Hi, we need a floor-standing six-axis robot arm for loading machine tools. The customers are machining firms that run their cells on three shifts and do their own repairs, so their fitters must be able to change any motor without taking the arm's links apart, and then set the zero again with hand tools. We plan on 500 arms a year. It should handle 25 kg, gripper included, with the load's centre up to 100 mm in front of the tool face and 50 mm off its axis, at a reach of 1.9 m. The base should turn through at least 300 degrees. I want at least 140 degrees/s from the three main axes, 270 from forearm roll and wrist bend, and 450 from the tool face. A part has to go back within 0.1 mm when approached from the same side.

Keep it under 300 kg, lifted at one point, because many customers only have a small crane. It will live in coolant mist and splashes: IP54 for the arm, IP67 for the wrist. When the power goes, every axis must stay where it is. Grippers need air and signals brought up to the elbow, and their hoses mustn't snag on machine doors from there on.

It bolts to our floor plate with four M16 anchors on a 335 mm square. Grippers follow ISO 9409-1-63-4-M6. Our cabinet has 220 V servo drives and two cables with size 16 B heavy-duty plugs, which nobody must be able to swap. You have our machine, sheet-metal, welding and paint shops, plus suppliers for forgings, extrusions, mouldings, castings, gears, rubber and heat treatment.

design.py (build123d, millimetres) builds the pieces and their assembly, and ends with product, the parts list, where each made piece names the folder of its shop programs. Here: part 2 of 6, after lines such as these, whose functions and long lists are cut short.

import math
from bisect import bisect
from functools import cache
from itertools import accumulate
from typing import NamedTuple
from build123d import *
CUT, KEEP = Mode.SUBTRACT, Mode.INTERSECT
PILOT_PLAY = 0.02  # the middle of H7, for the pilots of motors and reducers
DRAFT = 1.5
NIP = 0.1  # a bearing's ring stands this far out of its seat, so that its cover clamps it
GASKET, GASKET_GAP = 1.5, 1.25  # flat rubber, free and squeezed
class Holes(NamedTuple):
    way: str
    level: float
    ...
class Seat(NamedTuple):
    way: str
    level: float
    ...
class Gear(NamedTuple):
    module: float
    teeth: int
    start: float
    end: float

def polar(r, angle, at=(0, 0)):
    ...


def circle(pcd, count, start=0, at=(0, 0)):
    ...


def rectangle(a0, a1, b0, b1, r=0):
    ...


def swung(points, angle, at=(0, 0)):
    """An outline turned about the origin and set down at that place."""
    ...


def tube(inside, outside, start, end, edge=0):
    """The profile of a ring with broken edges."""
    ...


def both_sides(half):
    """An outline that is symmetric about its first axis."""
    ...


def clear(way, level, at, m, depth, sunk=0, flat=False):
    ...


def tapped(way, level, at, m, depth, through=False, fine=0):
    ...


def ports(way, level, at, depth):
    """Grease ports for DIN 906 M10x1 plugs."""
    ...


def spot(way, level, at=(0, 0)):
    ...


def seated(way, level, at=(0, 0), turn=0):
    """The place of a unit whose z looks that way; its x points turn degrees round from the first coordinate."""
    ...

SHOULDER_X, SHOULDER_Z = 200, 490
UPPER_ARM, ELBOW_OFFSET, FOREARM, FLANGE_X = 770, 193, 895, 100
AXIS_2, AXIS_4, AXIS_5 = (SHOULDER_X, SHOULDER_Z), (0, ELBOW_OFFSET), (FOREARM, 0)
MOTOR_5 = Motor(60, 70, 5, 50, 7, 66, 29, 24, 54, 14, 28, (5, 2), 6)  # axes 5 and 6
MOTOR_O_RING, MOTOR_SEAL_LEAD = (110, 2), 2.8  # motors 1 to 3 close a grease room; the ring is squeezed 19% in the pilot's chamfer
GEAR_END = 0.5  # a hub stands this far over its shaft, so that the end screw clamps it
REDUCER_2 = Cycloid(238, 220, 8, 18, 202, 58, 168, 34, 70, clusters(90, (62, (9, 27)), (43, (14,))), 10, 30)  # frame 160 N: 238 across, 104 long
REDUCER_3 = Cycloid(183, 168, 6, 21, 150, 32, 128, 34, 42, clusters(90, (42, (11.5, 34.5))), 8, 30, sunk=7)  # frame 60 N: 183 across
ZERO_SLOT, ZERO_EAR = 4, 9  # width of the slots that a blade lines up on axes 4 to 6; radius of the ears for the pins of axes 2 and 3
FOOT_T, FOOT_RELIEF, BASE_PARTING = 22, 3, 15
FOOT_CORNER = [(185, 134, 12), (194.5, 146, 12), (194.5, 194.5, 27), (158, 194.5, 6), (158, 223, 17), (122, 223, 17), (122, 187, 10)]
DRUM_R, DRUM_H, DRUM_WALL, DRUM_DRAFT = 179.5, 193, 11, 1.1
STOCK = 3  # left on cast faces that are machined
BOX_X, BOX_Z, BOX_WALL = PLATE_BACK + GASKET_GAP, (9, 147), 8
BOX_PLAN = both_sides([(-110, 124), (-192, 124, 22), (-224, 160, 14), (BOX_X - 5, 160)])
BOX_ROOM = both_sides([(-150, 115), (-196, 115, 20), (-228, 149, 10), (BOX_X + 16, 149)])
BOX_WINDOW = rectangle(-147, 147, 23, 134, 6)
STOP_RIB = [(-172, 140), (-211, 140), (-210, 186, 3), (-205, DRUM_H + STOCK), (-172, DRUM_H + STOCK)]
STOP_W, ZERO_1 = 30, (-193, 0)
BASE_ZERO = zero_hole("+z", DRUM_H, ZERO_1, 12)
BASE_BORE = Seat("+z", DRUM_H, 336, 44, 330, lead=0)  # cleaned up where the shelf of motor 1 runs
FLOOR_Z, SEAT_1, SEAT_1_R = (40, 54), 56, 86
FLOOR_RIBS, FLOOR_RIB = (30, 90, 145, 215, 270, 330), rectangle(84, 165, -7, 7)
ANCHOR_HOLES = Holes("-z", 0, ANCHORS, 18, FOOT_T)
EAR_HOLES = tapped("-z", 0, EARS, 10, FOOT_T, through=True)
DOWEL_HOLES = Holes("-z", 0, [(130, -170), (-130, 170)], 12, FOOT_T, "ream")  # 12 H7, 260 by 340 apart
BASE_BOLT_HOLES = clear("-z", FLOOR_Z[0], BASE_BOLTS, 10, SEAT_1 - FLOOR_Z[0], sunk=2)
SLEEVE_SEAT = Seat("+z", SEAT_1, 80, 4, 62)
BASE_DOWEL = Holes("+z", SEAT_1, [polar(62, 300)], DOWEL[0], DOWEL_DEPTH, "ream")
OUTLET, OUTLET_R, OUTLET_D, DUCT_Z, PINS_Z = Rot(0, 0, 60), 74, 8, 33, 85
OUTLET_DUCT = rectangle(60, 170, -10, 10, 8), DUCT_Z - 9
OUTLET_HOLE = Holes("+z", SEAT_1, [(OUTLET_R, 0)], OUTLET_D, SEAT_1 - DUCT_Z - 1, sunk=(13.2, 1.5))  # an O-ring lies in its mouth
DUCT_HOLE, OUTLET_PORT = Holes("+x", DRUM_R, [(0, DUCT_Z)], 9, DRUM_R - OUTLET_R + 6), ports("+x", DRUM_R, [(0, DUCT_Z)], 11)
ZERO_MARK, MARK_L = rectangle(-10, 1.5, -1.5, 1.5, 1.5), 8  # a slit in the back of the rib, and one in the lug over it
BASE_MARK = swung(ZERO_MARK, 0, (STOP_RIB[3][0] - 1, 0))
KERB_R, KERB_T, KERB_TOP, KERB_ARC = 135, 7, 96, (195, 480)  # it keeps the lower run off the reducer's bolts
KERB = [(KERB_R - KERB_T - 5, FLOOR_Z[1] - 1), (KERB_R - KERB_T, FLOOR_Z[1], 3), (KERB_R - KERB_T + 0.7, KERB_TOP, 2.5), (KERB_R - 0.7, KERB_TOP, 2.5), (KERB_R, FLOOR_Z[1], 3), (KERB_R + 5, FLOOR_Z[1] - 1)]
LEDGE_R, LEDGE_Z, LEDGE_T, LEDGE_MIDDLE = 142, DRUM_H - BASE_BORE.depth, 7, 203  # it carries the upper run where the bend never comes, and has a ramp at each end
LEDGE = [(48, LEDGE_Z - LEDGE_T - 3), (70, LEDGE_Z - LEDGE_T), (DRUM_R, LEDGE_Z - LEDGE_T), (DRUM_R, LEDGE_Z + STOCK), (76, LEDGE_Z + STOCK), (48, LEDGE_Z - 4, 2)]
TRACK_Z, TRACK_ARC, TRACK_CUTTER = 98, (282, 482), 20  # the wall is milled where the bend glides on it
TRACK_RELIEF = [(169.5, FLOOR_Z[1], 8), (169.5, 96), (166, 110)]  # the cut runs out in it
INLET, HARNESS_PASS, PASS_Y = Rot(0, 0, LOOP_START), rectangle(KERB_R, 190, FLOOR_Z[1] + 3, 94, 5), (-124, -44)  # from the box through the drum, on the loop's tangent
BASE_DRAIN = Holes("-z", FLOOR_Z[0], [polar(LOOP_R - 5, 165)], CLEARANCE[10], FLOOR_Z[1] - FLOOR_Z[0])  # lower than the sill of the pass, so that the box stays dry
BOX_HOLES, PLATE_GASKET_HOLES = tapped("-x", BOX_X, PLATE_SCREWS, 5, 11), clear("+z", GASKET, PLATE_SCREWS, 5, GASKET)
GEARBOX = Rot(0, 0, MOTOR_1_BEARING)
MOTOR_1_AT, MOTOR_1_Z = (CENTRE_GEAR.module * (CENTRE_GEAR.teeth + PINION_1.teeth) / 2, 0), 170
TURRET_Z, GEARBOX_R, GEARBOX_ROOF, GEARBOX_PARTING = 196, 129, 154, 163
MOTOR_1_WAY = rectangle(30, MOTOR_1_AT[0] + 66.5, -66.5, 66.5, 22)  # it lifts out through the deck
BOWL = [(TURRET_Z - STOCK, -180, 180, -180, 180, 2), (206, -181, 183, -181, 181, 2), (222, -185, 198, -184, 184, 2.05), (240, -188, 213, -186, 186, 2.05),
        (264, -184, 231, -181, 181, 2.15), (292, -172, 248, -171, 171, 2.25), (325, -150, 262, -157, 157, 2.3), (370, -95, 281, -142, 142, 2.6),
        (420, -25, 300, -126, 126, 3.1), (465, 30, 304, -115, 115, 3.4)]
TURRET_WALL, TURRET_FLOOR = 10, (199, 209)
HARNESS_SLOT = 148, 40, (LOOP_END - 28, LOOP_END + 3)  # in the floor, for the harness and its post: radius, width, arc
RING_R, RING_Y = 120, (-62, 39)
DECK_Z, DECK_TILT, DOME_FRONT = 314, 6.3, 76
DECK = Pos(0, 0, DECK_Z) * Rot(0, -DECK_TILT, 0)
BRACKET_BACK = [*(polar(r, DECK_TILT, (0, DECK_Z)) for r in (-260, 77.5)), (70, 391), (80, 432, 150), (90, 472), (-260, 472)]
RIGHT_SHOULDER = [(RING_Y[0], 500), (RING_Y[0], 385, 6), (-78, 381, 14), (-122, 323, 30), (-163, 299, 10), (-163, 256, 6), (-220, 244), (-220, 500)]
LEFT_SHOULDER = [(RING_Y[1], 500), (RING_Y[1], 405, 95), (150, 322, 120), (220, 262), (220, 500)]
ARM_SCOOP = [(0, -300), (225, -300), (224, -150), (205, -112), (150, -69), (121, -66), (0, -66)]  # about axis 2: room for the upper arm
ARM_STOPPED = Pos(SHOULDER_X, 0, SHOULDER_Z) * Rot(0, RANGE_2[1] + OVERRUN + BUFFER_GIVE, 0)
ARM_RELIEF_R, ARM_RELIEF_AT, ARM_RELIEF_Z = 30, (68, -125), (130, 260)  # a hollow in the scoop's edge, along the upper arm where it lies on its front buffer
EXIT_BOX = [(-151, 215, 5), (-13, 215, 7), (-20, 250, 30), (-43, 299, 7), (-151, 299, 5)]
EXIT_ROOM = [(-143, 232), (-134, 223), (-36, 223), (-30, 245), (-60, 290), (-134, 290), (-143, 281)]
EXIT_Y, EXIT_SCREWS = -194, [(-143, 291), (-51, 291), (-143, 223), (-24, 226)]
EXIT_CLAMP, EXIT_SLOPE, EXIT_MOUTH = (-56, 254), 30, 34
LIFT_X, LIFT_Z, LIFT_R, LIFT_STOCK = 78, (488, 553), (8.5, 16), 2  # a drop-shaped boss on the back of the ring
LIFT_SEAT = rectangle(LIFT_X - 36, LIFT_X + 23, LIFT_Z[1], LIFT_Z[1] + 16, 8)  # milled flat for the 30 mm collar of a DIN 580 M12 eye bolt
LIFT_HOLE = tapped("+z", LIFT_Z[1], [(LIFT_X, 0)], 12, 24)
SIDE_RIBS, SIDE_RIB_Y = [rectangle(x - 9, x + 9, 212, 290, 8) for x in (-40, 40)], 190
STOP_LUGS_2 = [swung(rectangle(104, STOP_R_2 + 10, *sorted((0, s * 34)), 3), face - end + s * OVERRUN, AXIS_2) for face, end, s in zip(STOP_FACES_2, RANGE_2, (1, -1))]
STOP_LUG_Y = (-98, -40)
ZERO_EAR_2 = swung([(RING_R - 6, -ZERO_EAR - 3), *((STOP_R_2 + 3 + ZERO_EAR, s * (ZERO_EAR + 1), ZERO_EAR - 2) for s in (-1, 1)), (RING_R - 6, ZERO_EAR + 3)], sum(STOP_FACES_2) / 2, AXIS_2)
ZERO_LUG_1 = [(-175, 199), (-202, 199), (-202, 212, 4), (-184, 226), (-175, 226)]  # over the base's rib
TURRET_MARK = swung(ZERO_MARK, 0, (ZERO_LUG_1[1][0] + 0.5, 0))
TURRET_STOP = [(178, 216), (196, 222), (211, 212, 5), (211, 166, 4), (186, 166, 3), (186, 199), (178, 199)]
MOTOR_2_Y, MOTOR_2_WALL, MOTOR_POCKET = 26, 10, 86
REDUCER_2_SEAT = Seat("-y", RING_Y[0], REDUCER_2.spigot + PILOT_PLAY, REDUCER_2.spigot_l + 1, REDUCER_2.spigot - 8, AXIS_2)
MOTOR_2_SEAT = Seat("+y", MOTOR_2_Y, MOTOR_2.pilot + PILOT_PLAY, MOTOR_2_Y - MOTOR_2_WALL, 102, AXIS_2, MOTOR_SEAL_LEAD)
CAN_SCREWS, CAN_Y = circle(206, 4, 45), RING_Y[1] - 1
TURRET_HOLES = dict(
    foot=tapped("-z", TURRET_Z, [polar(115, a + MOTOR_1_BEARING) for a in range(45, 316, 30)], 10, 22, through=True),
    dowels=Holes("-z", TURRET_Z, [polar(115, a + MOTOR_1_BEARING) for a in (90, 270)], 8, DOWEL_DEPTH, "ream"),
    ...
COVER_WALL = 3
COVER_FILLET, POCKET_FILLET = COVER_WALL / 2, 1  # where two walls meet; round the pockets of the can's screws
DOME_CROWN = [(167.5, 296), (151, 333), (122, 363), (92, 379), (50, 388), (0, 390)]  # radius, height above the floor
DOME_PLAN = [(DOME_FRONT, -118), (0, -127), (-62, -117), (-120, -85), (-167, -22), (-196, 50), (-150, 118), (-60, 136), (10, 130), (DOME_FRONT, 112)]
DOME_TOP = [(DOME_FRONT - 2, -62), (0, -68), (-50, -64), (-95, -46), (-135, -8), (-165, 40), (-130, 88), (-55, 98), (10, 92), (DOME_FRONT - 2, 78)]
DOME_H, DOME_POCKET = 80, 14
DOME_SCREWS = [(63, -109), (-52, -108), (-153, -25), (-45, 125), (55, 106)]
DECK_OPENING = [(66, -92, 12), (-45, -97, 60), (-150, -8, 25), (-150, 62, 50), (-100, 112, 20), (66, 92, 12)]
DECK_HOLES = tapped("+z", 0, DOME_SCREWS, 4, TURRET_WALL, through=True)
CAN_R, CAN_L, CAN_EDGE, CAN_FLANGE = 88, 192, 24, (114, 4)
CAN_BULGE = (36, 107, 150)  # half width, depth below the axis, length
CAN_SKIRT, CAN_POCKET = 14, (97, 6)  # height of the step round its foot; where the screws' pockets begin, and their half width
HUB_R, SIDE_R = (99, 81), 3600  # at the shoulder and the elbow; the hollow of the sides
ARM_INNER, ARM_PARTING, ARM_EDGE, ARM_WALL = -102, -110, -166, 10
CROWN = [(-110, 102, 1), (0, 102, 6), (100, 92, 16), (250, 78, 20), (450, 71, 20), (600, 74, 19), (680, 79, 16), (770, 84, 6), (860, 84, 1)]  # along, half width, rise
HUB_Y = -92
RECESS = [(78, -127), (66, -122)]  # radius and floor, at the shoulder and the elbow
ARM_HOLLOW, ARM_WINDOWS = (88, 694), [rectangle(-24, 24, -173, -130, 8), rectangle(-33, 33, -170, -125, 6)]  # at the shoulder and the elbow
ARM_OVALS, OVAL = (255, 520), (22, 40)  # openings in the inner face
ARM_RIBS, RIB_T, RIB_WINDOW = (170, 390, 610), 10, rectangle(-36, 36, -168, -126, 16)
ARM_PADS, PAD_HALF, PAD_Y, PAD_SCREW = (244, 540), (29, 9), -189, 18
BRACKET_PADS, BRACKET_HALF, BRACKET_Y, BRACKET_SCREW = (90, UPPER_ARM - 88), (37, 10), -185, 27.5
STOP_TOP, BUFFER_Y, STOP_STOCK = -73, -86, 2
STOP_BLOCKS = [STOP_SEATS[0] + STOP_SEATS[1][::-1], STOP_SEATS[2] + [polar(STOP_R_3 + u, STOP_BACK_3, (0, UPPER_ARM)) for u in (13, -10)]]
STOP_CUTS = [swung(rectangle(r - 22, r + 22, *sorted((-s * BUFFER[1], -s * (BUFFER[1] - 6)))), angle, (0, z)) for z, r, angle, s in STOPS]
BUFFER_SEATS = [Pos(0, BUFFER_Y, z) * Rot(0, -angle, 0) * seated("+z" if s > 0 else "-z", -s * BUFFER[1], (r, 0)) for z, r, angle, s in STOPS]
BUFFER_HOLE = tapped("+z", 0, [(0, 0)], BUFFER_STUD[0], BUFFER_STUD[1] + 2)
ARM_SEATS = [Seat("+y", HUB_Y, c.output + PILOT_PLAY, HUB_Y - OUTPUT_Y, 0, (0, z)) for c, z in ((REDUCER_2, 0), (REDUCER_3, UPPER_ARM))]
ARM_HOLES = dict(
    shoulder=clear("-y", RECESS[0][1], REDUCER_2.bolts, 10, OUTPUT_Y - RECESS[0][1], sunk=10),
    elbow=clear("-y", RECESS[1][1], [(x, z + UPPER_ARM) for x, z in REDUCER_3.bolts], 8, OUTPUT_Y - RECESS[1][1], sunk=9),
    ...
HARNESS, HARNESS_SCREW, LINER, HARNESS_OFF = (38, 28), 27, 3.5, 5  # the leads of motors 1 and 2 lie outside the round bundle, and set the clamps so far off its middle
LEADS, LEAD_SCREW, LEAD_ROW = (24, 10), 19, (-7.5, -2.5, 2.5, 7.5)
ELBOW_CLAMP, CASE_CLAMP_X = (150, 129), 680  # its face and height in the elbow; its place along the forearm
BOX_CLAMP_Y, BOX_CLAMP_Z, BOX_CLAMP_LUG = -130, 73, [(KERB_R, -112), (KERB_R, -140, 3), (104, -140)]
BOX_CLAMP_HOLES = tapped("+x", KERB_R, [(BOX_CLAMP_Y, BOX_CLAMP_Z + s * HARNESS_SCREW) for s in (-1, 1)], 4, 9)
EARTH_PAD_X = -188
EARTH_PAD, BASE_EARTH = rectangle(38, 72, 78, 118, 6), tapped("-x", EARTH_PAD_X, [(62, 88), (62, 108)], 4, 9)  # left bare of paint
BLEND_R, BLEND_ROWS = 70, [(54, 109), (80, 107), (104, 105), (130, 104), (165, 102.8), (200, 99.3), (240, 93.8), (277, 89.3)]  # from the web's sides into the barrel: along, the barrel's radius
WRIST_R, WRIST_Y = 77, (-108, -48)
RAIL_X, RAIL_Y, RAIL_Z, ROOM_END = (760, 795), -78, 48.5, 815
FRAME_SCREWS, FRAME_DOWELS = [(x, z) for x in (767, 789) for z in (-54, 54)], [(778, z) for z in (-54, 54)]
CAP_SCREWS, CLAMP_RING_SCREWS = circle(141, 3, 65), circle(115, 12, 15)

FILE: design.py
TOP_BOSS = rectangle(664, 708, -52, -26, 6)
WRIST_CAP = [(0, 13), (40, 13), (60, 7), (60, -5), (64.5, -5), (64.92, -4.5), (64.92, -3.6), (63.4, -3.6), (63.4, -1), (64.92, -1), (64.92, 0),
             (76, 0), (76, 9, 7), (48, 18, 120), (0, 21)]
CAP_HOLES = clear("+z", 14, CAP_SCREWS, 4, 14, sunk=10.5)
PLUGS_5 = [Pos(FOREARM, -86, 0) * Rot(0, a, 0) for a in (70, 130)]
PLUG_5 = ports("+z", WRIST_R, [(0, 0)], 13)

# ======== Wrist drive in the forearm
# Two like hypoid sets face each other: a left-hand pinion of two starts, 20 degree flanks, and a face wheel that is generated by it.
HYPOID_MODULE, HYPOID_STARTS, HYPOID_TEETH, HYPOID_FACE, HYPOID_PLAY = 1.1, 2, 64, (47, 63), 0.005  # axial module; play on each flank
HYPOID_RATIO, HYPOID_LEAD = HYPOID_TEETH // HYPOID_STARTS, HYPOID_STARTS * math.pi * HYPOID_MODULE
ADDENDUM, DEDENDUM = 1.1, 1.3
PINION_R, PINION_Z, PINION_HEAD = 7.7, 28, (835, 858.5)  # pitch radius, offset from axis 5, length of the thread
PINIONS = [(-85, PINION_Z), (-88, -PINION_Z)]  # axis 5, axis 6
WHEEL_PITCH = [-PINIONS[0][0] - PINION_R, -PINIONS[1][0] + PINION_R]  # pitch planes, out from the wrist centre
MOTOR_GEARS, SHAFT_GEARS = [Gear(0.8, 17, 47, 59), Gear(1, 26, 47, 59)], [Gear(0.8, 42, 0, 12), Gear(1, 27, 0, 12)]
WRIST_MOTOR_Z = 31
WRIST_CENTRES = [a.module * (a.teeth + b.teeth) / 2 for a, b in zip(MOTOR_GEARS, SHAFT_GEARS)]
WRIST_MESH = [s * math.degrees(math.asin((WRIST_MOTOR_Z - PINION_Z) / c)) for s, c in zip((1, -1), WRIST_CENTRES)]
WRIST_MOTORS = [polar(c, a, at) for c, a, at in zip(WRIST_CENTRES, WRIST_MESH, PINIONS)]
CASE_X, FRAME_X, FRAME_HEAD_X, FRAME_NOSE_X, SHAFT_GEAR_X = (670, 744), (740, 814), 752, 797, 717
FRAME_NEAR_Y, FRAME_FAR_Y, FRAME_NECK, FRAME_EARS, FRAME_CORNER = -106.5, -66, 46.5, 59.3, 18.5
FRAME_HEAD = both_sides([(-28, 61, 4), (-90, 61, 6), (-98, 50, 10), (FRAME_NEAR_Y, 36, 18)])  # also the outline of the gear case
FRAME_NOSE = both_sides([(FRAME_FAR_Y, FRAME_NECK, 3), (FRAME_NEAR_Y, FRAME_NECK, FRAME_CORNER)])
# The depth of the hypoid meshes lies along axis 5. A pair of shims under the frame's ears, ground to measure, sets that of axis 5; then the shim under wheel 6 sets its own.
FRAME_SHIM, SHIM_OUTLINE = 1, rectangle(*RAIL_X, RAIL_Z, 59.5, 1)
SHIM_HOLES, EAR_Y = clear("+z", FRAME_SHIM, [p for p in FRAME_SCREWS + FRAME_DOWELS if p[1] > 0], 6, FRAME_SHIM), RAIL_Y + FRAME_SHIM
PULL_DOWEL = (6, 24)
PULL_THREAD = tapped("+z", PULL_DOWEL[1], [(0, 0)], 4, 6)
FRAME_WAIST = both_sides([(FRAME_FAR_Y, FRAME_EARS), (EAR_Y - 0.5, FRAME_EARS), (EAR_Y - 0.5, FRAME_NECK, 8.5), (FRAME_NEAR_Y, FRAME_NECK, FRAME_CORNER)])
EAR_SEATS = [rectangle(FRAME_HEAD_X, FRAME_NOSE_X + 8, *sorted((s * FRAME_NECK, s * (FRAME_EARS + 8))), 5) for s in (-1, 1)]
NEEDLE_BEARING, TAIL_NEEDLES, THRUST_BEARING = (22, 30, 16), (15, 21, 12), (15, 28, 9)  # bore, outside, width
NEEDLE_PRESS = 0.03  # the middle of R7, as light alloy needs
NEEDLES_X, TAIL_NEEDLES_X, THRUST_X = 796, 741, (FRAME_X[0], 754)  # a thrust bearing lies on each side of the frame's web
PINION_KEY, PINION_TAIL = (4, 1.5), 12
PINION_SPACER = (12.2, 14.94, THRUST_X[0] - THRUST_BEARING[2], THRUST_X[0] - 3)  # takes the end screw's force; its length sets the preload
PINION_END = tapped("-z", SHAFT_GEAR_X + 0.5, [(0, 0)], 5, 15, through=True)
SPIGOT, SPIGOT_PLAY, SMALL_LEAD = 52, 0.03, 1.35  # the case sits on two spigots of the frame; an O-ring of 1 mm lies in each mouth
SPIGOTS = [(-77.5, s * 29) for s in (1, -1)]  # each takes in a pinion's tail bearing and a motor gear's outer bearing
GEAR_BEARING, GEAR_BEARING_PRESS = (6, 17, 6, 1.4), 0.015  # bore, outside, width, ball; the middle of N7
CASE_SCREWS, SUNK_CASE_SCREW = [(-56, -55), (-56, 55), (-36, 0)], (-99, 0)
WRIST_MOTOR_SCREWS = [p for at in WRIST_MOTORS for p in circle(MOTOR_5.pcd, 4, 45, at)]
CASE_POCKETS = [Seat("+x", CASE_X[1], SPIGOT, 38, 0, at, SMALL_LEAD) for at in SPIGOTS]
CASE_PILOTS = [Seat("-x", CASE_X[0], MOTOR_5.pilot + PILOT_PLAY, 4, 0, at, SMALL_LEAD) for at in WRIST_MOTORS]
CASE_ROOMS = [Seat("-x", CASE_X[0] + 4, 31, 57, 0, at, 0) for at in WRIST_MOTORS]
CASE_HOLES = dict(
    motors=tapped("-x", CASE_X[0], WRIST_MOTOR_SCREWS, 5, 11),
    frame=tapped("+x", CASE_X[1], [*CASE_SCREWS, SUNK_CASE_SCREW], 5, 14),
    clamp=tapped("+y", FRAME_HEAD[0][0], circle(2 * LEAD_SCREW, 2, 90, (CASE_CLAMP_X, 0)), 4, 8),
    ports=ports("+y", FRAME_HEAD[0][0], [(722, s * WRIST_MOTOR_Z) for s in (1, -1)], 20))  # the grease passes on through the needle bearings to the wrist
FRAME_SEATS = dict(
    rings=[Seat("+x", FRAME_X[1], 33.8, 1.15, 0, at, 0) for at in PINIONS],
    needles=[Seat("+x", FRAME_X[1] - 1.15, NEEDLE_BEARING[1] - NEEDLE_PRESS, FRAME_X[1] - 1.15 - NEEDLES_X, 0, at, 0.3) for at in PINIONS],
    thrust=[Seat("+x", NEEDLES_X, THRUST_BEARING[1] + 0.3, NEEDLES_X - THRUST_X[1], 0, at, 0) for at in PINIONS],
    tail=[Seat("+x", THRUST_X[1], TAIL_NEEDLES[1] - NEEDLE_PRESS, THRUST_X[1] - THRUST_X[0], 0, at, 0) for at in PINIONS])
GEAR_BEARING_SEATS = [Seat("-x", FRAME_X[0], GEAR_BEARING[1] - GEAR_BEARING_PRESS, GEAR_BEARING[2], 0, at, 0.3) for at in WRIST_MOTORS]
GEAR_BEARING_RELIEFS = [Seat("-x", FRAME_X[0] + GEAR_BEARING[2], 14, 1.5, 0, at, 0) for at in WRIST_MOTORS]
FRAME_HOLES = dict(
    case=clear("+x", FRAME_HEAD_X, CASE_SCREWS, 5, FRAME_HEAD_X - CASE_X[1]),
    sunk=clear("+x", FRAME_X[1], [SUNK_CASE_SCREW], 5, FRAME_X[1] - CASE_X[1], sunk=FRAME_X[1] - FRAME_HEAD_X),
    ears=clear("+y", FRAME_FAR_Y, FRAME_SCREWS, 6, FRAME_FAR_Y - EAR_Y),
    dowels=Holes("+y", FRAME_FAR_Y, FRAME_DOWELS, 6, FRAME_FAR_Y - EAR_Y, "ream"))
# A motor gear is a short shaft: its hub is slotted for the motor's key, and its journal runs in the frame and takes three quarters of the tooth load. The neck lets the hob run out.
MOTOR_HUB, MOTOR_GEAR_WEB, JOURNAL_Z = (23, 31), MOTOR_5.stickout + GEAR_END, FRAME_X[0] - CASE_X[0]
JOURNAL, JOURNAL_SHOULDER = (GEAR_BEARING[0] - 0.01, JOURNAL_Z - 0.5, JOURNAL_Z + GEAR_BEARING[2]), 8.5  # diameter, from, to; it floats in its bearing
MOTOR_GEAR_SLOT = rectangle(-MOTOR_5.key[0] / 2, MOTOR_5.key[0] / 2, -4, 18, MOTOR_5.key[0] / 2)
MOTOR_GEAR_TAP = tapped("+x", MOTOR_HUB[0] / 2, [(0, 23)], 4, 5, through=True)
MOTOR_GEAR_BLANKS = [[(7.5, 4), (hub - 0.5, 4), (hub, 4.5), (hub, MOTOR_HUB[1]), (neck, MOTOR_HUB[1]), (neck, g.start), (tip, g.start), (tip, g.end), (JOURNAL_SHOULDER / 2, g.end, 0.8), (JOURNAL_SHOULDER / 2, JOURNAL[1]),
                      (pin, JOURNAL[1]), (pin, JOURNAL[2] - 0.6), (pin - 0.6, JOURNAL[2]), (0, JOURNAL[2]), (0, MOTOR_GEAR_WEB), (7, MOTOR_GEAR_WEB), (7, 4.5)]
                     for g in MOTOR_GEARS for hub, pin, tip, neck in [(MOTOR_HUB[0] / 2, JOURNAL[0] / 2, g.module * (g.teeth / 2 + 1), min(8, g.module * (g.teeth / 2 - 1.25) - 0.1))]]
SHAFT_GEAR_BLANKS = [[(6.4, 0), (tip, 0), (tip, g.end), (12, g.end), (12, 13.6), (11.6, 14), (6.4, 14), (6, 13.6), (6, 0.4)] for g in SHAFT_GEARS for tip in [g.module * (g.teeth / 2 + 1)]]
# The wheels' blanks, out from the wrist centre. Wheel 5 clamps the wrist bearing and the cups of the bevel shaft; wheel 6 sits on that shaft's spline.
RING_5 = [(26.9, 68), (40.3, 68), (40.3, 68.6), (44, 68.6), (44, 71.6), (63.5, 71.6), (63.5, WHEEL_PITCH[0] - DEDENDUM), (36, WHEEL_PITCH[0] - DEDENDUM), (36, 78), (22.3, 78), (22.3, 75.5), (26.5, 75.5), (26.5, 68.4)]
RING_6 = [(10.5, 79.5), (17, 79.5), (19, 82), (19, 93, 4), (40, WHEEL_PITCH[1] + DEDENDUM), (63.5, WHEEL_PITCH[1] + DEDENDUM), (63.5, 102), (16, 102), (16, 97), (10.5, 97)]
RING_5_BOLTS, RING_5_DOWELS = circle(62, 10), circle(62, 2, 90)
WHEEL_DOWEL = (4, 12, 4.7)  # diameter, length, diamond head: the pilot centres wheel 5, and the lands of both pins bear round its axis
RING_5_HOLES = clear("+z", 78, RING_5_BOLTS, 4, 10, sunk=4.2)
CLAMP_RING = [(50.5, -4), (64, -4), (64.5, -3.5), (64.5, 2.5), (64, 3), (45.5, 3), (45, 2.5), (45, 0), (50.01, 0), (50.01, -3.5)]  # 7 mm deep; its lip presses the split outer ring of the wrist bearing
CLAMP_RING_HOLES = clear("+z", 3, CLAMP_RING_SCREWS, 5, 7, sunk=3)
BEARING_5, BEARING_6, TAIL_BEARING = (70, 100, 13, 3.6), (50, 80, 13, 3.6), (35, 55, 10, 2)  # bore, outside, width, roller
O_RINGS = {"Outlet": (9, 2), "Reducer 1": (205, 3), "Reducer 2": (197, 3), "Reducer 3": (145, 3), "Sleeve": (75, 2), "Motor": MOTOR_O_RING, "Wrist cap": (127, 2), "Retainer": (80, 1), "Tail cover": (79, 1.5),
           "Frame": (30, 1.5), "Wrist motor": (MOTOR_5.pilot, 1), "Case": (SPIGOT, 1)}
SEAL_1, SEAL_5, SEAL_6, TAIL_SEAL = (50, 65, 8), (80, 90, 5), (60, 70, 7), (30, 42, 7)
SEAL_SLEEVE = [(35.6, 47), (39.7, 47), (40, 47.3), (40, 54), (39.6, 55), (35.3, 55), (35.02, 54.7), (35.02, 47.6)]  # the hardened track of the axis 5 seal, with a lead-in for its lip

# ======== Wrist body and axis 6
BODY_R, BODY_X, BODY_FLAT = 49, (-50, 75 - NIP), -47  # the flat runs 1 mm from the drum's milled face
TRUNNION, TRUNNION_END = [(52.98, -67.8), (69.99, BODY_FLAT)], -75.3  # diameter and shoulder: the pilot of wheel 5, the seat of bearing and sleeve
BEVEL_BEARING, CUP_W, BEVEL_BEARINGS = (25, 47, 15), 11.5, (41, 79)  # the backs of the two cones, out from the wrist centre
CUP_SEAT = BEVEL_BEARINGS[0] + BEVEL_BEARING[2] - CUP_W
BODY_SEATS = dict(front=Seat("+x", BODY_X[1], 80, 13 - NIP, 72, lead=1.3), rear=Seat("-x", BODY_X[0], 82, 13, 78), bearings=Seat("-y", TRUNNION_END, BEVEL_BEARING[1], -TRUNNION_END - CUP_SEAT, 41),
                  neck=Seat("-y", -CUP_SEAT, 44.5, 3.5, 41, lead=0))
BODY_ROOM_R, BEVEL_ROOM = 42.5, (29.5, -41.5)
RETAINER_SCREWS, TAIL_SCREWS = circle(89, 8, 22.5), circle(90, 4, 45)
BODY_HOLES = dict(front=tapped("+x", BODY_X[1], RETAINER_SCREWS, 4, 10), rear=tapped("-x", BODY_X[0], TAIL_SCREWS, 4, 8), ring=tapped("-y", TRUNNION[0][1], RING_5_BOLTS, 4, 12),
                  dowels=Holes("-y", TRUNNION[0][1], RING_5_DOWELS, WHEEL_DOWEL[0], 7.4, "ream"))
BEVEL_MODULE, BEVEL_TEETH, BEVEL_FACE, BEVEL_PLAY = 2.5, (30, 20), 13, 0.02  # lapped; 0.02 of backlash is 2 minutes of arc at the flange
BEVEL_HUB, BEVEL_SHIM, BEVEL_END = (-33, 24), (25, 35, 0.5), 96.5  # the wheel's hub; shims set the meshes of the bevel pinion and of wheel 6
BEVEL_SPLINE = (6, 21, 25, 5)  # ISO 14: splines, minor and major diameter, width
BEVEL_THREAD = tapped("-z", -BEVEL_END, [(0, 0)], 10, 24, through=True)
CONE_GAP = BEVEL_BEARINGS[1] - BEVEL_BEARINGS[0] - 2 * BEVEL_BEARING[2]
INNER_SPACER, OUTER_SPACER = tube(25.1, 30, 0, CONE_GAP, 0.2), tube(41, 46.9, 0, CONE_GAP, 0.2)  # faced to suit, for the preload
SPINDLE = [(10.5, -61), (14, -61), (15, -59), (15, -52), (16.5, -52), (17.5, -51), (17.5, 26), (22, 26), (22.5, 26.5), (22.5, 62.3), (24.5, 62.3), (25, 62.8), (25, 75), (29.5, 75), (30, 76), (30, 86),
           (39.5, 86), (40, 86.5), (40, FLANGE_X - 0.5), (39.5, FLANGE_X), (20.5, FLANGE_X), (20, FLANGE_X - 0.5), (20, 84), (10, 74), (10, -60.5)]  # ISO 9409-1-63-4-M6: 80 h8 outside, 40 H7 bore
SPINDLE_THREAD, SPINDLE_KEY, KEY_OVER = (35, 1.5, -52, -41.5), (10, 45, 5, -3), 3  # diameter, pitch, from, to; DIN 6885: width, length, depth, middle
FLANGE_HOLES = [tapped("+z", FLANGE_X, circle(63, 4, 45), 6, 9), Holes("+z", FLANGE_X, [(31.5, 0)], 6, 8, "ream")]
SPINDLE_SPACER = tube(45.1, 56, BEVEL_HUB[1], 62, 0.2)  # faced to suit, for the bevel gears' mesh
LOCK_NUT = (52, 44, 8)  # KM7: outside, face, width
ZERO_6, KEY_NOTCH = rectangle(38.5, 54, -ZERO_SLOT / 2, ZERO_SLOT / 2, ZERO_SLOT / 2), rectangle(-56, BODY_FLAT + 2.5, -3, 3, 3)  # the notch lets the blade of axis 5 pass the retainer
ZERO_6_DEPTH = (5, 1)  # in the flange and in the retainer
COVER_FLAT = rectangle(BODY_FLAT - 10, BODY_FLAT, -24, 24)
RETAINER = [(35.5, 0), (48.5, 0), (49, 0.5), (49, 8), (47, 10), (35.5, 10), (35, 9.5), (35, 3), (33.5, 3), (33.5, 1), (35, 1)]
RETAINER_HOLES = clear("+z", 10, RETAINER_SCREWS, 4, 10, sunk=4.5)
TAIL_COVER = [(28, -17), (32, -17), (32, -6), (40.5, -6), (40.98, -5.5), (40.98, -4), (39.8, -4), (39.8, -2), (40.98, -2), (40.98, 0), (49, 0), (49, 3.5), (48.5, 4), (40.5, 4), (40.5, 9), (38.5, 11),
              (21.5, 11), (21, 10.5), (21, 3.5), (17, 3.5), (17, 2), (27.51, 2), (27.51, -16.5)]  # the tail bearing floats in it
TAIL_HOLES = clear("+z", 4, TAIL_SCREWS, 4, 4)

# ======== Features ========

def outline(points, axis="z", level=0):
    """A face across that axis from corners, some of them rounded."""
    flat, ends = [spot(axis, level, p) for p in points], []
    for k, p in enumerate(points):
        here, r = flat[k], p[2] if len(p) > 2 else 0
        back, on = (flat[k - 1] - here).normalized(), (flat[(k + 1) % len(flat)] - here).normalized()
        half = math.radians(back.get_angle(on)) / 2
        reach = r / math.tan(half)
        ends.append((here + back * reach, here + (back + on).normalized() * (r / math.sin(half) - r), here + on * reach) if r else (here,))
    edges = []
    for k, end in enumerate(ends):
        if (end[0] - ends[k - 1][-1]).length > 1e-6:
            edges.append(Edge.make_line(ends[k - 1][-1], end[0]))
        if len(end) == 3:
            edges.append(Edge.make_three_point_arc(*end))
    return Face(Wire(edges))


def slab(axis, points, start, end):
    return Solid.extrude(outline(points, axis, start), spot(axis, end - start))


def drafted(face, axis, *reaches, angle=DRAFT):
    """The face drawn out by each reach along the axis, narrowing as a pattern must."""
    sides = [face if face.normal_at().dot(spot(axis, reach)) > 0 else -face for reach in reaches]
    halves = [Solid.extrude_taper(side, spot(axis, reach), angle) for side, reach in zip(sides, reaches)]
    return halves[0].fuse(*halves[1:]) if halves[1:] else halves[0]


def turned(profile, axis="z", at=(0, 0)):
    return Solid.revolve(outline(profile, "y"), 360, Axis.Z).moved(seated(axis, 0, at))


def rod(axis, d, start, end, at=(0, 0)):
    return Solid.make_cylinder(d / 2, abs(end - start), Plane(seated(axis, min(start, end), at)))


def arc_slot(r, width, arc, start, end):
    """A round-ended slot about the z axis."""
    path = Edge.make_three_point_arc(*(spot("z", 0, polar(r, a)) for a in (arc[0], sum(arc) / 2, arc[1])))
    return Solid.extrude(Face(Wire([path]).offset_2d(width / 2)), spot("z", end - start)).moved(Pos(0, 0, start))


def hexagon(across_flats, at=(0, 0)):
    return circle(across_flats / math.cos(math.pi / 6), 6, 0, at)


def hole_profile(h):
    r, top = h.d / 2, []
    if h.sunk:
        top = [(h.sunk[0] / 2, 0), (h.sunk[0] / 2, -h.sunk[1]), (r, -h.sunk[1])]
    elif h.cone:
        top = [(h.cone / 2, 0), (r, r - h.cone / 2)]
    bottom = [(r, -h.depth), (0, -h.depth)]
    if h.kind == "tap":  # the core hole goes two pitches deeper than the thread
        core, deep = r - h.pitch / 2, h.depth + 2 * h.pitch
        bottom = [(r, -h.depth), (core, -h.depth), (core, -deep), (0, -deep)]
    return [(0, 0), *(top or [(r, 0)]), *bottom]


def holes(*patterns):
    return [cutter.moved(seated(h.way, h.level, p)) for h in patterns for cutter in [turned(hole_profile(h))] for p in h.at]


def seats(*bores):
    return [turned([(0, 0), *[(s.d / 2 + s.lead, 0)] * bool(s.lead), (s.d / 2, -s.lead), (s.d / 2, -s.depth), (0, -s.depth)]).moved(seated(s.way, s.level, s.at)) for s in bores]


def placed(place, shapes):
    return [shape.moved(place) for shape in shapes]


def section(x, y0, y1, z0, z1, n):
    """A full oval across x, of two halves that lean in from the parting at z = 0."""
    y, half, edges = (y0 + y1) / 2, (y1 - y0) / 2, []
    for high in (z1, z0):
        lean = math.tan(math.radians(DRAFT)) * abs(high)
        turns = [k * math.pi / 400 for k in range(401)]
        rise = [abs(math.sin(t)) ** (2 / n) if 0 < k < 400 else 0 for k, t in enumerate(turns)]
        fine = [Vector(x, y + (half - lean * r * (1 - r) ** 2) * math.copysign(abs(math.cos(t)) ** (2 / n), math.cos(t)), high * r) for t, r in zip(turns, rise)]
        run = [0, *accumulate((b - a).length for a, b in zip(fine, fine[1:]))]
        spots = [(bisect(run, s := run[-1] * k / 12) - 1, s) for k in range(1, 12)]
        points = [fine[0], *(fine[i] + (fine[i + 1] - fine[i]) * ((s - run[i]) / (run[i + 1] - run[i])) for i, s in spots), fine[-1]]
        ways = [Vector(0, -lean, way * high).normalized() * (run[-1] / 12) for way in (1, -1)]
        edges.append(Edge.make_spline(points, ways, parameters=list(range(13)), scale=False))
    return Wire(edges)


def even(rows, count):
    """Rows at even steps, on curves that pass through the given ones and never overshoot them."""
    rates = [[(v - u) / (b[0] - a[0]) for u, v in zip(a, b)] for a, b in zip(rows, rows[1:])]
    slopes = [rates[0], *([2 * p * q / (p + q) if p * q > 0 else 0 for p, q in zip(a, b)] for a, b in zip(rates, rates[1:])), rates[-1]]
    out = []
    for i in range(count):
        x = rows[0][0] + (rows[-1][0] - rows[0][0]) * i / (count - 1)
        k = min(bisect([r[0] for r in rows], x), len(rows) - 1) - 1
        h = rows[k + 1][0] - rows[k][0]
        t = (x - rows[k][0]) / h
        out.append([(1 + 2 * t) * (1 - t) ** 2 * a + t * (1 - t) ** 2 * h * p + t * t * (3 - 2 * t) * b + t * t * (t - 1) * h * q for a, b, p, q in zip(rows[k], rows[k + 1], slopes[k], slopes[k + 1])])
    return out


def flowing(rows, wall=0, count=14):
    """A smooth solid along x through rows (x, y0, y1, z0, z1, fullness); with wall, the room inside it."""
    rows = even(rows, count)
    slope = lambda k, i: (rows[min(k + 1, count - 1)][i] - rows[max(k - 1, 0)][i]) / (rows[min(k + 1, count - 1)][0] - rows[max(k - 1, 0)][0])
    return Solid.make_loft([section(r[0], *(r[i] + wall * math.hypot(1, slope(k, i)) * (1 if i % 2 else -1) for i in range(1, 5)), r[5]) for k, r in enumerate(rows)])


# ======== Base ========

@cache
def base_skin():
    with BuildPart() as skin:
        side = FOOT_CORNER + [(-x, y, r) for x, y, r in FOOT_CORNER[::-1]]
        add(drafted(outline(both_sides(side), "z", BASE_PARTING), "z", FOOT_T - BASE_PARTING, -BASE_PARTING - STOCK))
        fillet(skin.edges().group_by(Axis.Z)[-1], 2.5)
        for relief in (rectangle(-115, 115, -250, 250), rectangle(-250, 250, -135, 135)):  # the foot stands on its four corners
            add(drafted(outline(relief, "z", -STOCK), "z", STOCK + FOOT_RELIEF, angle=10), mode=CUT)
        top = DRUM_H + STOCK
        add(turned([(0, FOOT_T - 1), (DRUM_R + 5, FOOT_T - 1), (DRUM_R + 5, FOOT_T), (DRUM_R, FOOT_T, 4), (DRUM_R - (top - FOOT_T) * math.tan(math.radians(DRUM_DRAFT)), top), (0, top)]))
        box = drafted(outline(BOX_PLAN, "z", BASE_PARTING), "z", BOX_Z[1] - BASE_PARTING, BOX_Z[0] - BASE_PARTING, angle=DRUM_DRAFT)
        add(box.fillet(5, [e for e in box.edges().group_by(Axis.Z)[-1] if BOX_X < e.center().X < -120]))
        rib = drafted(outline(rectangle(-215, -170, -STOP_W / 2 - 1, STOP_W / 2 + 1, 6), "z", 140), "z", 80)
        add(rib & slab("y", STOP_RIB, -STOP_W, STOP_W))  # stop of axis 1
    return skin.part

@cache
def base_room():
    inner = DRUM_R - DRUM_WALL
    with BuildPart() as room:
        add(turned([(0, SEAT_1 + STOCK), (SEAT_1_R, SEAT_1 + STOCK), (SEAT_1_R + 4, FLOOR_Z[1]), *TRACK_RELIEF, (inner - 3.4, DRUM_H + STOCK), (inner - 3.4, DRUM_H + 40), (0, DRUM_H + 40)]))
        add(turned([(0, -30), (158, -30), (158, FLOOR_Z[0], 8), (SLEEVE_SEAT.raw / 2, FLOOR_Z[0], 6), (SLEEVE_SEAT.raw / 2, 70), (0, 70)]))
        add([*(slab("z", swung(FLOOR_RIB, a), 8, FLOOR_Z[0]) for a in FLOOR_RIBS), slab("z", *OUTLET_DUCT, FLOOR_Z[0]).moved(OUTLET)], mode=CUT)
        add(slab("z", BOX_ROOM, BOX_Z[0] + BOX_WALL, BOX_Z[1] - BOX_WALL) - [rod("z", 2 * DRUM_R - 2, 0, DRUM_H), slab("x", EARTH_PAD, EARTH_PAD_X, -150)])
        add(slab("x", BOX_WINDOW, BOX_X - 20, BOX_X + 20))
        add(slab("y", HARNESS_PASS, *PASS_Y).moved(INLET))
        add(slab("z", BOX_CLAMP_LUG, *(BOX_CLAMP_Z + s * (HARNESS_SCREW + 9) for s in (-1, 1))).moved(INLET), mode=CUT)
        add(Solid.revolve(outline(KERB, "y"), KERB_ARC[1] - KERB_ARC[0], Axis.Z).rotate(Axis.Z, KERB_ARC[0]), mode=CUT)
        add((slab("y", LEDGE, -DRUM_R, DRUM_R) & turned(rectangle(LEDGE_R, inner + 2, 0, DRUM_H))).rotate(Axis.Z, LEDGE_MIDDLE), mode=CUT)
    return room.part


def make_base():
    with BuildPart() as base:
        add(base_skin())
        add(base_room(), mode=CUT)
        split(bisect_by=Plane.XY)
        split(bisect_by=Plane.YZ.offset(BOX_X))
        add([rod("z", -2 * STOP_RIB[1][0], DRUM_H, DRUM_H + 10), rod("z", 2 * SEAT_1_R + 10, SEAT_1, SEAT_1 + 10)], mode=CUT)
        add([*seats(SLEEVE_SEAT, BASE_BORE), slab("z", BASE_MARK, DRUM_H - MARK_L, DRUM_H)], mode=CUT)
        add(arc_slot((BASE_BORE.d - TRACK_CUTTER) / 2, TRACK_CUTTER, TRACK_ARC, TRACK_Z, LEDGE_Z), mode=CUT)
        add(holes(ANCHOR_HOLES, EAR_HOLES, DOWEL_HOLES, BASE_BOLT_HOLES, BOX_HOLES, BASE_DRAIN, BASE_EARTH, BASE_DOWEL, BASE_ZERO), mode=CUT)
        for pattern in (OUTLET_HOLE, DUCT_HOLE, OUTLET_PORT):
            add(placed(OUTLET, holes(pattern)), mode=CUT)
        add(placed(INLET, holes(BOX_CLAMP_HOLES)), mode=CUT)
    return base.part


# ======== Turret ========

def turret_bowl(wall=0):
    """The bowl with its shoulders and deck; with wall, the same shape inside."""
    with BuildPart() as bowl:
        add(flowing(BOWL, wall).moved(Plane((0, 0, 0), x_dir=(0, 0, 1), z_dir=(0, 1, 0)).location))
        add(slab("x", RIGHT_SHOULDER, -250, 350).moved(Pos(0, 0.9 * wall, -0.8 * wall)), mode=CUT)
        add(slab("x", LEFT_SHOULDER, -250, 350).moved(Pos(0, -0.8 * wall, -0.7 * wall)), mode=CUT)
        add(slab("y", BRACKET_BACK, -250, 250).moved(Pos(wall, 0, -wall * 0.9)), mode=CUT)
        add(turned([(r + wall * 0.7 * bool(r), y + wall * 0.7) for r, y in ARM_SCOOP], "y", AXIS_2), mode=CUT)
        add(rod("z", 2 * (ARM_RELIEF_R + wall), *ARM_RELIEF_Z, ARM_RELIEF_AT).moved(ARM_STOPPED), mode=CUT)
    return bowl.part


def lift_lug():
    (low, high), (tip, r) = LIFT_Z, LIFT_R
    half = outline([(0, low), (tip, low, tip - 1), (r, high), (r, high + 5), (0, high + 5)], "x")
    web = Solid.extrude(half, (31, 0, 0))
    top = drafted(outline(rectangle(-20, 35, low - 5, high + LIFT_STOCK), "y"), "y", -r - 1, r + 1)
    return (Solid.revolve(half, 180, Axis.Z).fuse(web, web.mirror(Plane.XZ)) & top).moved(Pos(LIFT_X, 0, 0))


@cache
def turret_skin():
    right, left = RING_Y[0] - STOCK, RING_Y[1] + 1
    lean = math.tan(math.radians(DRAFT))
    with BuildPart() as skin:
        add(turret_bowl())
        add(turned([(0, left - 0.5), (RING_R + 0.5, left - 0.5), (RING_R + 4, 200), (0, 200)], "y", AXIS_2), mode=CUT)  # room for the motor can
        add(turned([(0, right), (RING_R + right * lean, right, 2), (RING_R, 0), (RING_R - left * lean, left), (0, left)], "y", AXIS_2))
        add(drafted(outline(EXIT_BOX, "y", -100), "y", EXIT_Y - STOCK + 100, angle=1.1))
        add([lift_lug(), *(drafted(outline(rib, "y", 150), "y", SIDE_RIB_Y + 2 - 150) for rib in SIDE_RIBS)])
        add(drafted(outline(TURRET_STOP, "y"), "y", -13, 13))
        add([drafted(outline(lug, "y", STOP_LUG_Y[1]), "y", STOP_LUG_Y[0] - STOP_LUG_Y[1]) for lug in STOP_LUGS_2])
        add([drafted(outline(ZERO_LUG_1, "y"), "y", -13, 13), drafted(outline(ZERO_EAR_2, "y"), "y", RING_Y[0])])
    return skin.part


@cache
def turret_room():
    with BuildPart() as room:
        add(turret_bowl(TURRET_WALL))
        split(bisect_by=Plane.XY.offset(TURRET_FLOOR[1]))
        add([rod("y", 2 * RING_R - 5, -100, 100, AXIS_2), rod("y", 2 * (RING_R + TURRET_WALL), RING_Y[1] - TURRET_WALL, 100, AXIS_2), rod("z", 800, 425, 500)], mode=CUT)
        add(rod("y", 2 * (RING_R + TURRET_WALL), -100, RING_Y[0] + TURRET_WALL, AXIS_2), mode=CUT)  # a full wall behind the rim of the reducer's seat
        add(slab("z", DECK_OPENING, -TURRET_WALL - 3, 12).moved(DECK))
        add(turned([(0, 170), (171, 170), (171, TURRET_FLOOR[0], 3), (0, TURRET_FLOOR[0])]))
        add(turned(tube(198, 260, TURRET_Z - STOCK, TURRET_Z + 22, 2)), mode=CUT)  # bolting ring
        add([rod("z", 186, 180, 230), arc_slot(*HARNESS_SLOT, 180, 230)])
        add(slab("z", rectangle(15, MOTOR_1_AT[0] + 70, -69, 69, 22), 180, 230).moved(GEARBOX))  # motor 1 stands up through the floor
        add(slab("z", MOTOR_1_WAY, 230, DECK_Z + 5).moved(GEARBOX))
        add(slab("y", EXIT_ROOM, EXIT_Y - 20, -110))
        add(slab("x", rectangle(EXIT_Y - 20, EXIT_Y + EXIT_MOUTH, -EXIT_MOUTH / 2, EXIT_MOUTH / 2, 12), 0, 70).moved(Pos(EXIT_CLAMP[0], 0, EXIT_CLAMP[1]) * Rot(0, -EXIT_SLOPE, 0)))  # mouth of the conduit
        r, y = REDUCER_2_SEAT.raw / 2, MOTOR_2_Y + STOCK
        add(turned([(0, -90), (r, -90), (r, MOTOR_2_WALL, 3), (MOTOR_2_SEAT.raw / 2, MOTOR_2_WALL), (MOTOR_2_SEAT.raw / 2, y), (MOTOR_POCKET, y), (MOTOR_POCKET, 70), (0, 70)], "y", AXIS_2))
        add(slab("z", rectangle(SHOULDER_X - 22, SHOULDER_X + 22, 16, 33, 5), 350, 415))  # duct to motor 2
    return room.part


def make_turret():
    with BuildPart() as turret:
        add(turret_skin())
        add(turret_room(), mode=CUT)
        add(rod("z", 368, 180, TURRET_Z), mode=CUT)
        add([rod("y", 2 * RING_R, STOP_LUG_Y[0] - 1, RING_Y[0], AXIS_2), rod("y", 2 * RING_R - 1, CAN_Y, CAN_Y + 10, AXIS_2)], mode=CUT)
        add([rod("y", 2 * MOTOR_POCKET, MOTOR_2_Y, CAN_Y, AXIS_2), slab("y", rectangle(-170, 0, 200, 310), EXIT_Y - 10, EXIT_Y + GASKET_GAP)], mode=CUT)
        add([slab("y", LIFT_SEAT, -20, 20), slab("y", rectangle(-60, 60, 200, 300), SIDE_RIB_Y, SIDE_RIB_Y + 5)], mode=CUT)
        add([*seats(REDUCER_2_SEAT, MOTOR_2_SEAT), slab("z", TURRET_MARK, TURRET_Z, ZERO_LUG_1[0][1] + MARK_L)], mode=CUT)
        add(holes(*TURRET_HOLES.values(), LIFT_HOLE) + placed(DECK, holes(DECK_HOLES)), mode=CUT)
    return turret.part


def dome_body(wall=0):
    """The dome over its deck; with wall, the room under it."""
    base = -1 if wall else 0
    crown = [(r - wall * r / 160, 0, z - wall * (z - 290) / 100) for r, z in DOME_CROWN]
    rim = Edge.make_spline([(crown[0][0] + 4, 0, 270), *crown], [(-0.1, 0, 1), (-1, 0, 0)])
    half = Face(Wire([rim, Edge.make_line(crown[-1], (0, 0, 270)), Edge.make_line((0, 0, 270), rim @ 0)])).rotate(Axis.Z, 90)
    plans = []
    for points, z in ((DOME_PLAN, 0), (DOME_TOP, DOME_H)):
        inset = [(x - wall if k in (0, len(points) - 1) else x * (1 - 1.2 * wall / 165), y * (1 - 1.2 * wall / 122), z) for k, (x, y) in enumerate(points)]
        plans.append(Wire([Edge.make_spline(inset, parameters=list(range(len(inset)))), Edge.make_line(inset[-1], inset[0])]))
    front = Solid.extrude(half, (110, 0, 0))
    with BuildPart() as dome:
        add(Solid.revolve(half, 180, Axis.Z).fuse(front, front.mirror(Plane.XZ)).moved(DECK.inverse()))
        add(Solid.make_loft(plans, ruled=True), mode=KEEP)
        if wall:
            creases = dome.edges(Select.NEW) + dome.faces().sort_by(Axis.X)[-1].edges()
            fillet([e for e in creases if e.center().Z > 1], COVER_FILLET)
            add([turned([(0, -1), (DOME_POCKET / 2 + wall - 2.5, -1), (DOME_POCKET / 2 + wall - 0.8, 60), (0, 60)], "z", p) for p in DOME_SCREWS], mode=CUT)
    return dome.part


def dome_pockets():
    r = DOME_POCKET / 2
    return [turned([(0, -1), (2.25, -1), (2.25, COVER_WALL), (r - 2, COVER_WALL), (r - 0.5, 60), (0, 60)], "z", p) for p in DOME_SCREWS]


def make_dome():
    with BuildPart() as dome:
        add(dome_body())
        add([dome_body(COVER_WALL), *dome_pockets()], mode=CUT)
    return dome.part


def make_dome_gasket():
    foot = dome_body().faces().sort_by(Axis.Z)[0]
    with BuildPart() as gasket:
        extrude(foot, amount=GASKET, dir=(0, 0, 1))
        add([slab("z", DECK_OPENING, 0, GASKET), *holes(clear("+z", GASKET, DOME_SCREWS, 4, GASKET))], mode=CUT)
    return gasket.part


def can_body(wall=0):
    """The shoulder motor's can along z, its bulge for the plugs toward +y; with wall, the room in it."""
    half, depth, length = CAN_BULGE
    bulge = drafted(outline(rectangle(wall - half, half - wall, 40, depth - wall, 14 - wall)), "z", length - wall, angle=1)
    with BuildPart() as can:
        add(turned([(0, 0), (CAN_R - wall, 0), (CAN_R - wall - 3, CAN_L - wall, CAN_EDGE - wall), (0, CAN_L - wall)]))
        add(bulge.fillet(8 - wall, bulge.edges().group_by(Axis.Z)[-1]))
        fillet([e for e in can.edges(Select.NEW) if e.center().Z > 1], 2 * COVER_FILLET + wall)
        add(turned([(0, 0), (CAN_FLANGE[0] - wall, 0), (CAN_FLANGE[0] - wall - 0.4, CAN_SKIRT - wall, 4 - wall), (0, CAN_SKIRT - wall)]))
        fillet([e for e in can.edges(Select.NEW) if e.center().Z > 1], COVER_FILLET + wall)
        start, wide = CAN_POCKET[0] - wall, CAN_POCKET[1] + wall
        pocket = drafted(outline(rectangle(start, 140, -wide, wide, wide - 0.5), "z", CAN_SKIRT + 1), "z", (0 if wall else CAN_FLANGE[1]) - CAN_SKIRT - 1)
        if not wall:
            pocket = pocket.fillet(POCKET_FILLET, pocket.edges().group_by(Axis.Z)[0])
        add([pocket.rotate(Axis.Z, math.degrees(math.atan2(y, x))) for x, y in CAN_SCREWS], mode=CUT)
        if wall:
            fillet([e for e in can.edges(Select.NEW) if e.center().Z > 1], 0.8 * POCKET_FILLET)
    return can.part


def make_motor_can():
    with BuildPart() as can:
        add(can_body())
        add([can_body(COVER_WALL), *holes(clear("+z", CAN_FLANGE[1], CAN_SCREWS, 5, CAN_FLANGE[1]))], mode=CUT)
    return can.part


# ======== Upper arm ========

def arm_outline(inset=0):
    """Two hubs, joined by hollow arcs that touch both."""
    (r0, r1), far = HUB_R, [SIDE_R + r for r in HUB_R]
    z = (far[0] ** 2 - far[1] ** 2 + UPPER_ARM ** 2) / (2 * UPPER_ARM)
    x = math.sqrt(far[0] ** 2 - z ** 2)
    low = (x * (r0 - inset) / far[0], z * (r0 - inset) / far[0])
    high = (x * (r1 - inset) / far[1], UPPER_ARM + (z - UPPER_ARM) * (r1 - inset) / far[1])
    arcs = [(low, (x - SIDE_R - inset, z), high), (high, (0, UPPER_ARM + r1 - inset), (-high[0], high[1])),
            ((-high[0], high[1]), (SIDE_R + inset - x, z), (-low[0], low[1])), ((-low[0], low[1]), (0, inset - r0), low)]
    return Face(Wire([Edge.make_three_point_arc(*(spot("y", ARM_PARTING, p) for p in arc)) for arc in arcs]))


def arm_crown(wall=0):
    """All that lies beyond the crowned outer face, or beyond the inside of that wall."""
    wires = []
    for z, half, rise in even(CROWN, 17):
        y, out = ARM_EDGE + 1.1 * wall + 0.2 * rise + 1, 1.1 * half
        arc = Edge.make_three_point_arc((-out, y, z), (0, y - 1.2 * rise - 1, z), (out, y, z))
        wires.append(Wire([arc, *Wire.make_polygon([(out, y, z), (130, -220, z), (-130, -220, z), (-out, y, z)], close=False).edges()]))
    return Solid.make_loft(wires)


@cache
def arm_skin():
    with BuildPart() as skin:
        add(drafted(arm_outline(), "y", -95, ARM_INNER - ARM_PARTING, angle=1.1))
        add(arm_crown(), mode=CUT)
        fillet([e for e in skin.edges() if e.bounding_box().max.Y < ARM_EDGE + 10 or e.bounding_box().min.Y > ARM_INNER - 1], 4)
        top = HUB_Y + STOCK
        add([drafted(outline(block, "y", ARM_INNER - 3), "y", STOP_TOP + STOP_STOCK - ARM_INNER + 3) for block in STOP_BLOCKS])
        for r, at in ((REDUCER_2.output / 2 + 10, (0, 0)), (REDUCER_3.output / 2 + 10, (0, UPPER_ARM))):
            add(turned([(0, ARM_PARTING - 6), (r + 0.7, ARM_PARTING - 6), (r + 1, ARM_PARTING), (r, top), (0, top)], "y", at))
        for pads, (a, b), y in ((ARM_PADS, PAD_HALF, PAD_Y), (BRACKET_PADS, BRACKET_HALF, BRACKET_Y)):
            for z in pads:
                add(drafted(outline(rectangle(-a - 1, a + 1, z - b - 1, z + b + 1, b), "y", -168), "y", y - 2 + 168, angle=3))
    return skin.part


@cache
def arm_room():
    with BuildPart() as room:
        add(Solid.extrude(arm_outline(ARM_WALL + 1), (0, -90, 0)))
        add(arm_crown(ARM_WALL), mode=CUT)
        add([rod("y", 2 * ARM_HOLLOW[0], -200, -80), rod("y", 2 * (UPPER_ARM - ARM_HOLLOW[1]), -200, -80, (0, UPPER_ARM))], mode=CUT)
        add([slab("y", rectangle(-110, 110, -110, 20), -200, -80), slab("y", rectangle(-110, 110, UPPER_ARM - 30, 900), -200, -80)], mode=CUT)
        add([slab("z", rectangle(-110, 110, -200, -80), z, z + RIB_T) - slab("z", RIB_WINDOW, z, z + RIB_T) for z in ARM_RIBS], mode=CUT)
        add([*(slab("y", block, -119, -80) for block in STOP_BLOCKS), rod("y", 18, -119, -80, ARM_HOLES["zero_3"].at[0])], mode=CUT)
        add([rod("y", 22, -200, -165, (s * BRACKET_SCREW, z)) for z in BRACKET_PADS for s in (-1, 1)], mode=CUT)
        add(rod("y", 18, -200, ARM_HOLES["earth"].level, ARM_HOLES["earth"].at[0]), mode=CUT)
        for (r, floor), z in zip(RECESS, (0, UPPER_ARM)):
            add(turned([(0, floor - 2), (r - 2, floor - 2), (r + 1, -215), (0, -215)], "y", (0, z)))
        add([slab("z", ARM_WINDOWS[0], 50, ARM_HOLLOW[0] + 20), slab("z", ARM_WINDOWS[1], ARM_HOLLOW[1] - 24, UPPER_ARM - 45)])
        add([slab("y", rectangle(-OVAL[0], OVAL[0], z - OVAL[1], z + OVAL[1], OVAL[0] - 1), ARM_PARTING - 5, -70) for z in ARM_OVALS])
    return room.part


def make_upper_arm():
    with BuildPart() as arm:
        add(arm_skin())
        add(arm_room(), mode=CUT)
        add([*(rod("y", seat.d + 23, HUB_Y, -80, seat.at) for seat in ARM_SEATS), slab("y", rectangle(-110, 110, -110, 900), STOP_TOP, -60)], mode=CUT)
        add([slab("y", cut, ARM_INNER + 2, -60) for cut in STOP_CUTS], mode=CUT)
        add([slab("y", rectangle(-50, 50, z - 12, z + 12), -200, y) for pads, y in ((ARM_PADS, PAD_Y), (BRACKET_PADS, BRACKET_Y)) for z in pads], mode=CUT)
        add([rod("y", 2 * r - 5, floor - 4, floor, (0, z)) for (r, floor), z in zip(RECESS, (0, UPPER_ARM))], mode=CUT)
        add(seats(*ARM_SEATS), mode=CUT)
        add(holes(*ARM_HOLES.values()) + [holes(BUFFER_HOLE)[0].moved(seat) for seat in BUFFER_SEATS], mode=CUT)
    return arm.part


# ======== Elbow ========

def barrel_blend(side):
    """The hollow between the web's face at y = side and the barrel, sunk a little into both."""
    s, face, wires = math.copysign(1, side), abs(side) - 0.4, []
    for x, r in BLEND_ROWS:
        reach = r - 0.6 + BLEND_R
        lean = math.degrees(math.acos((face + BLEND_R) / reach))
        centre = polar(reach, -lean, AXIS_4)
        arc = [spot("x", x, (s * y, z)) for y, z in (polar(BLEND_R, 180 - lean * k / 2, centre) for k in range(3))]
        back = [spot("x", x, (s * (face - 12), p.Z)) for p in (arc[2], arc[0])]
        wires.append(Wire([Edge.make_three_point_arc(*arc), *Wire.make_polygon([arc[2], *back, arc[0]], close=False).edges()]))
    return Solid.make_loft(wires)
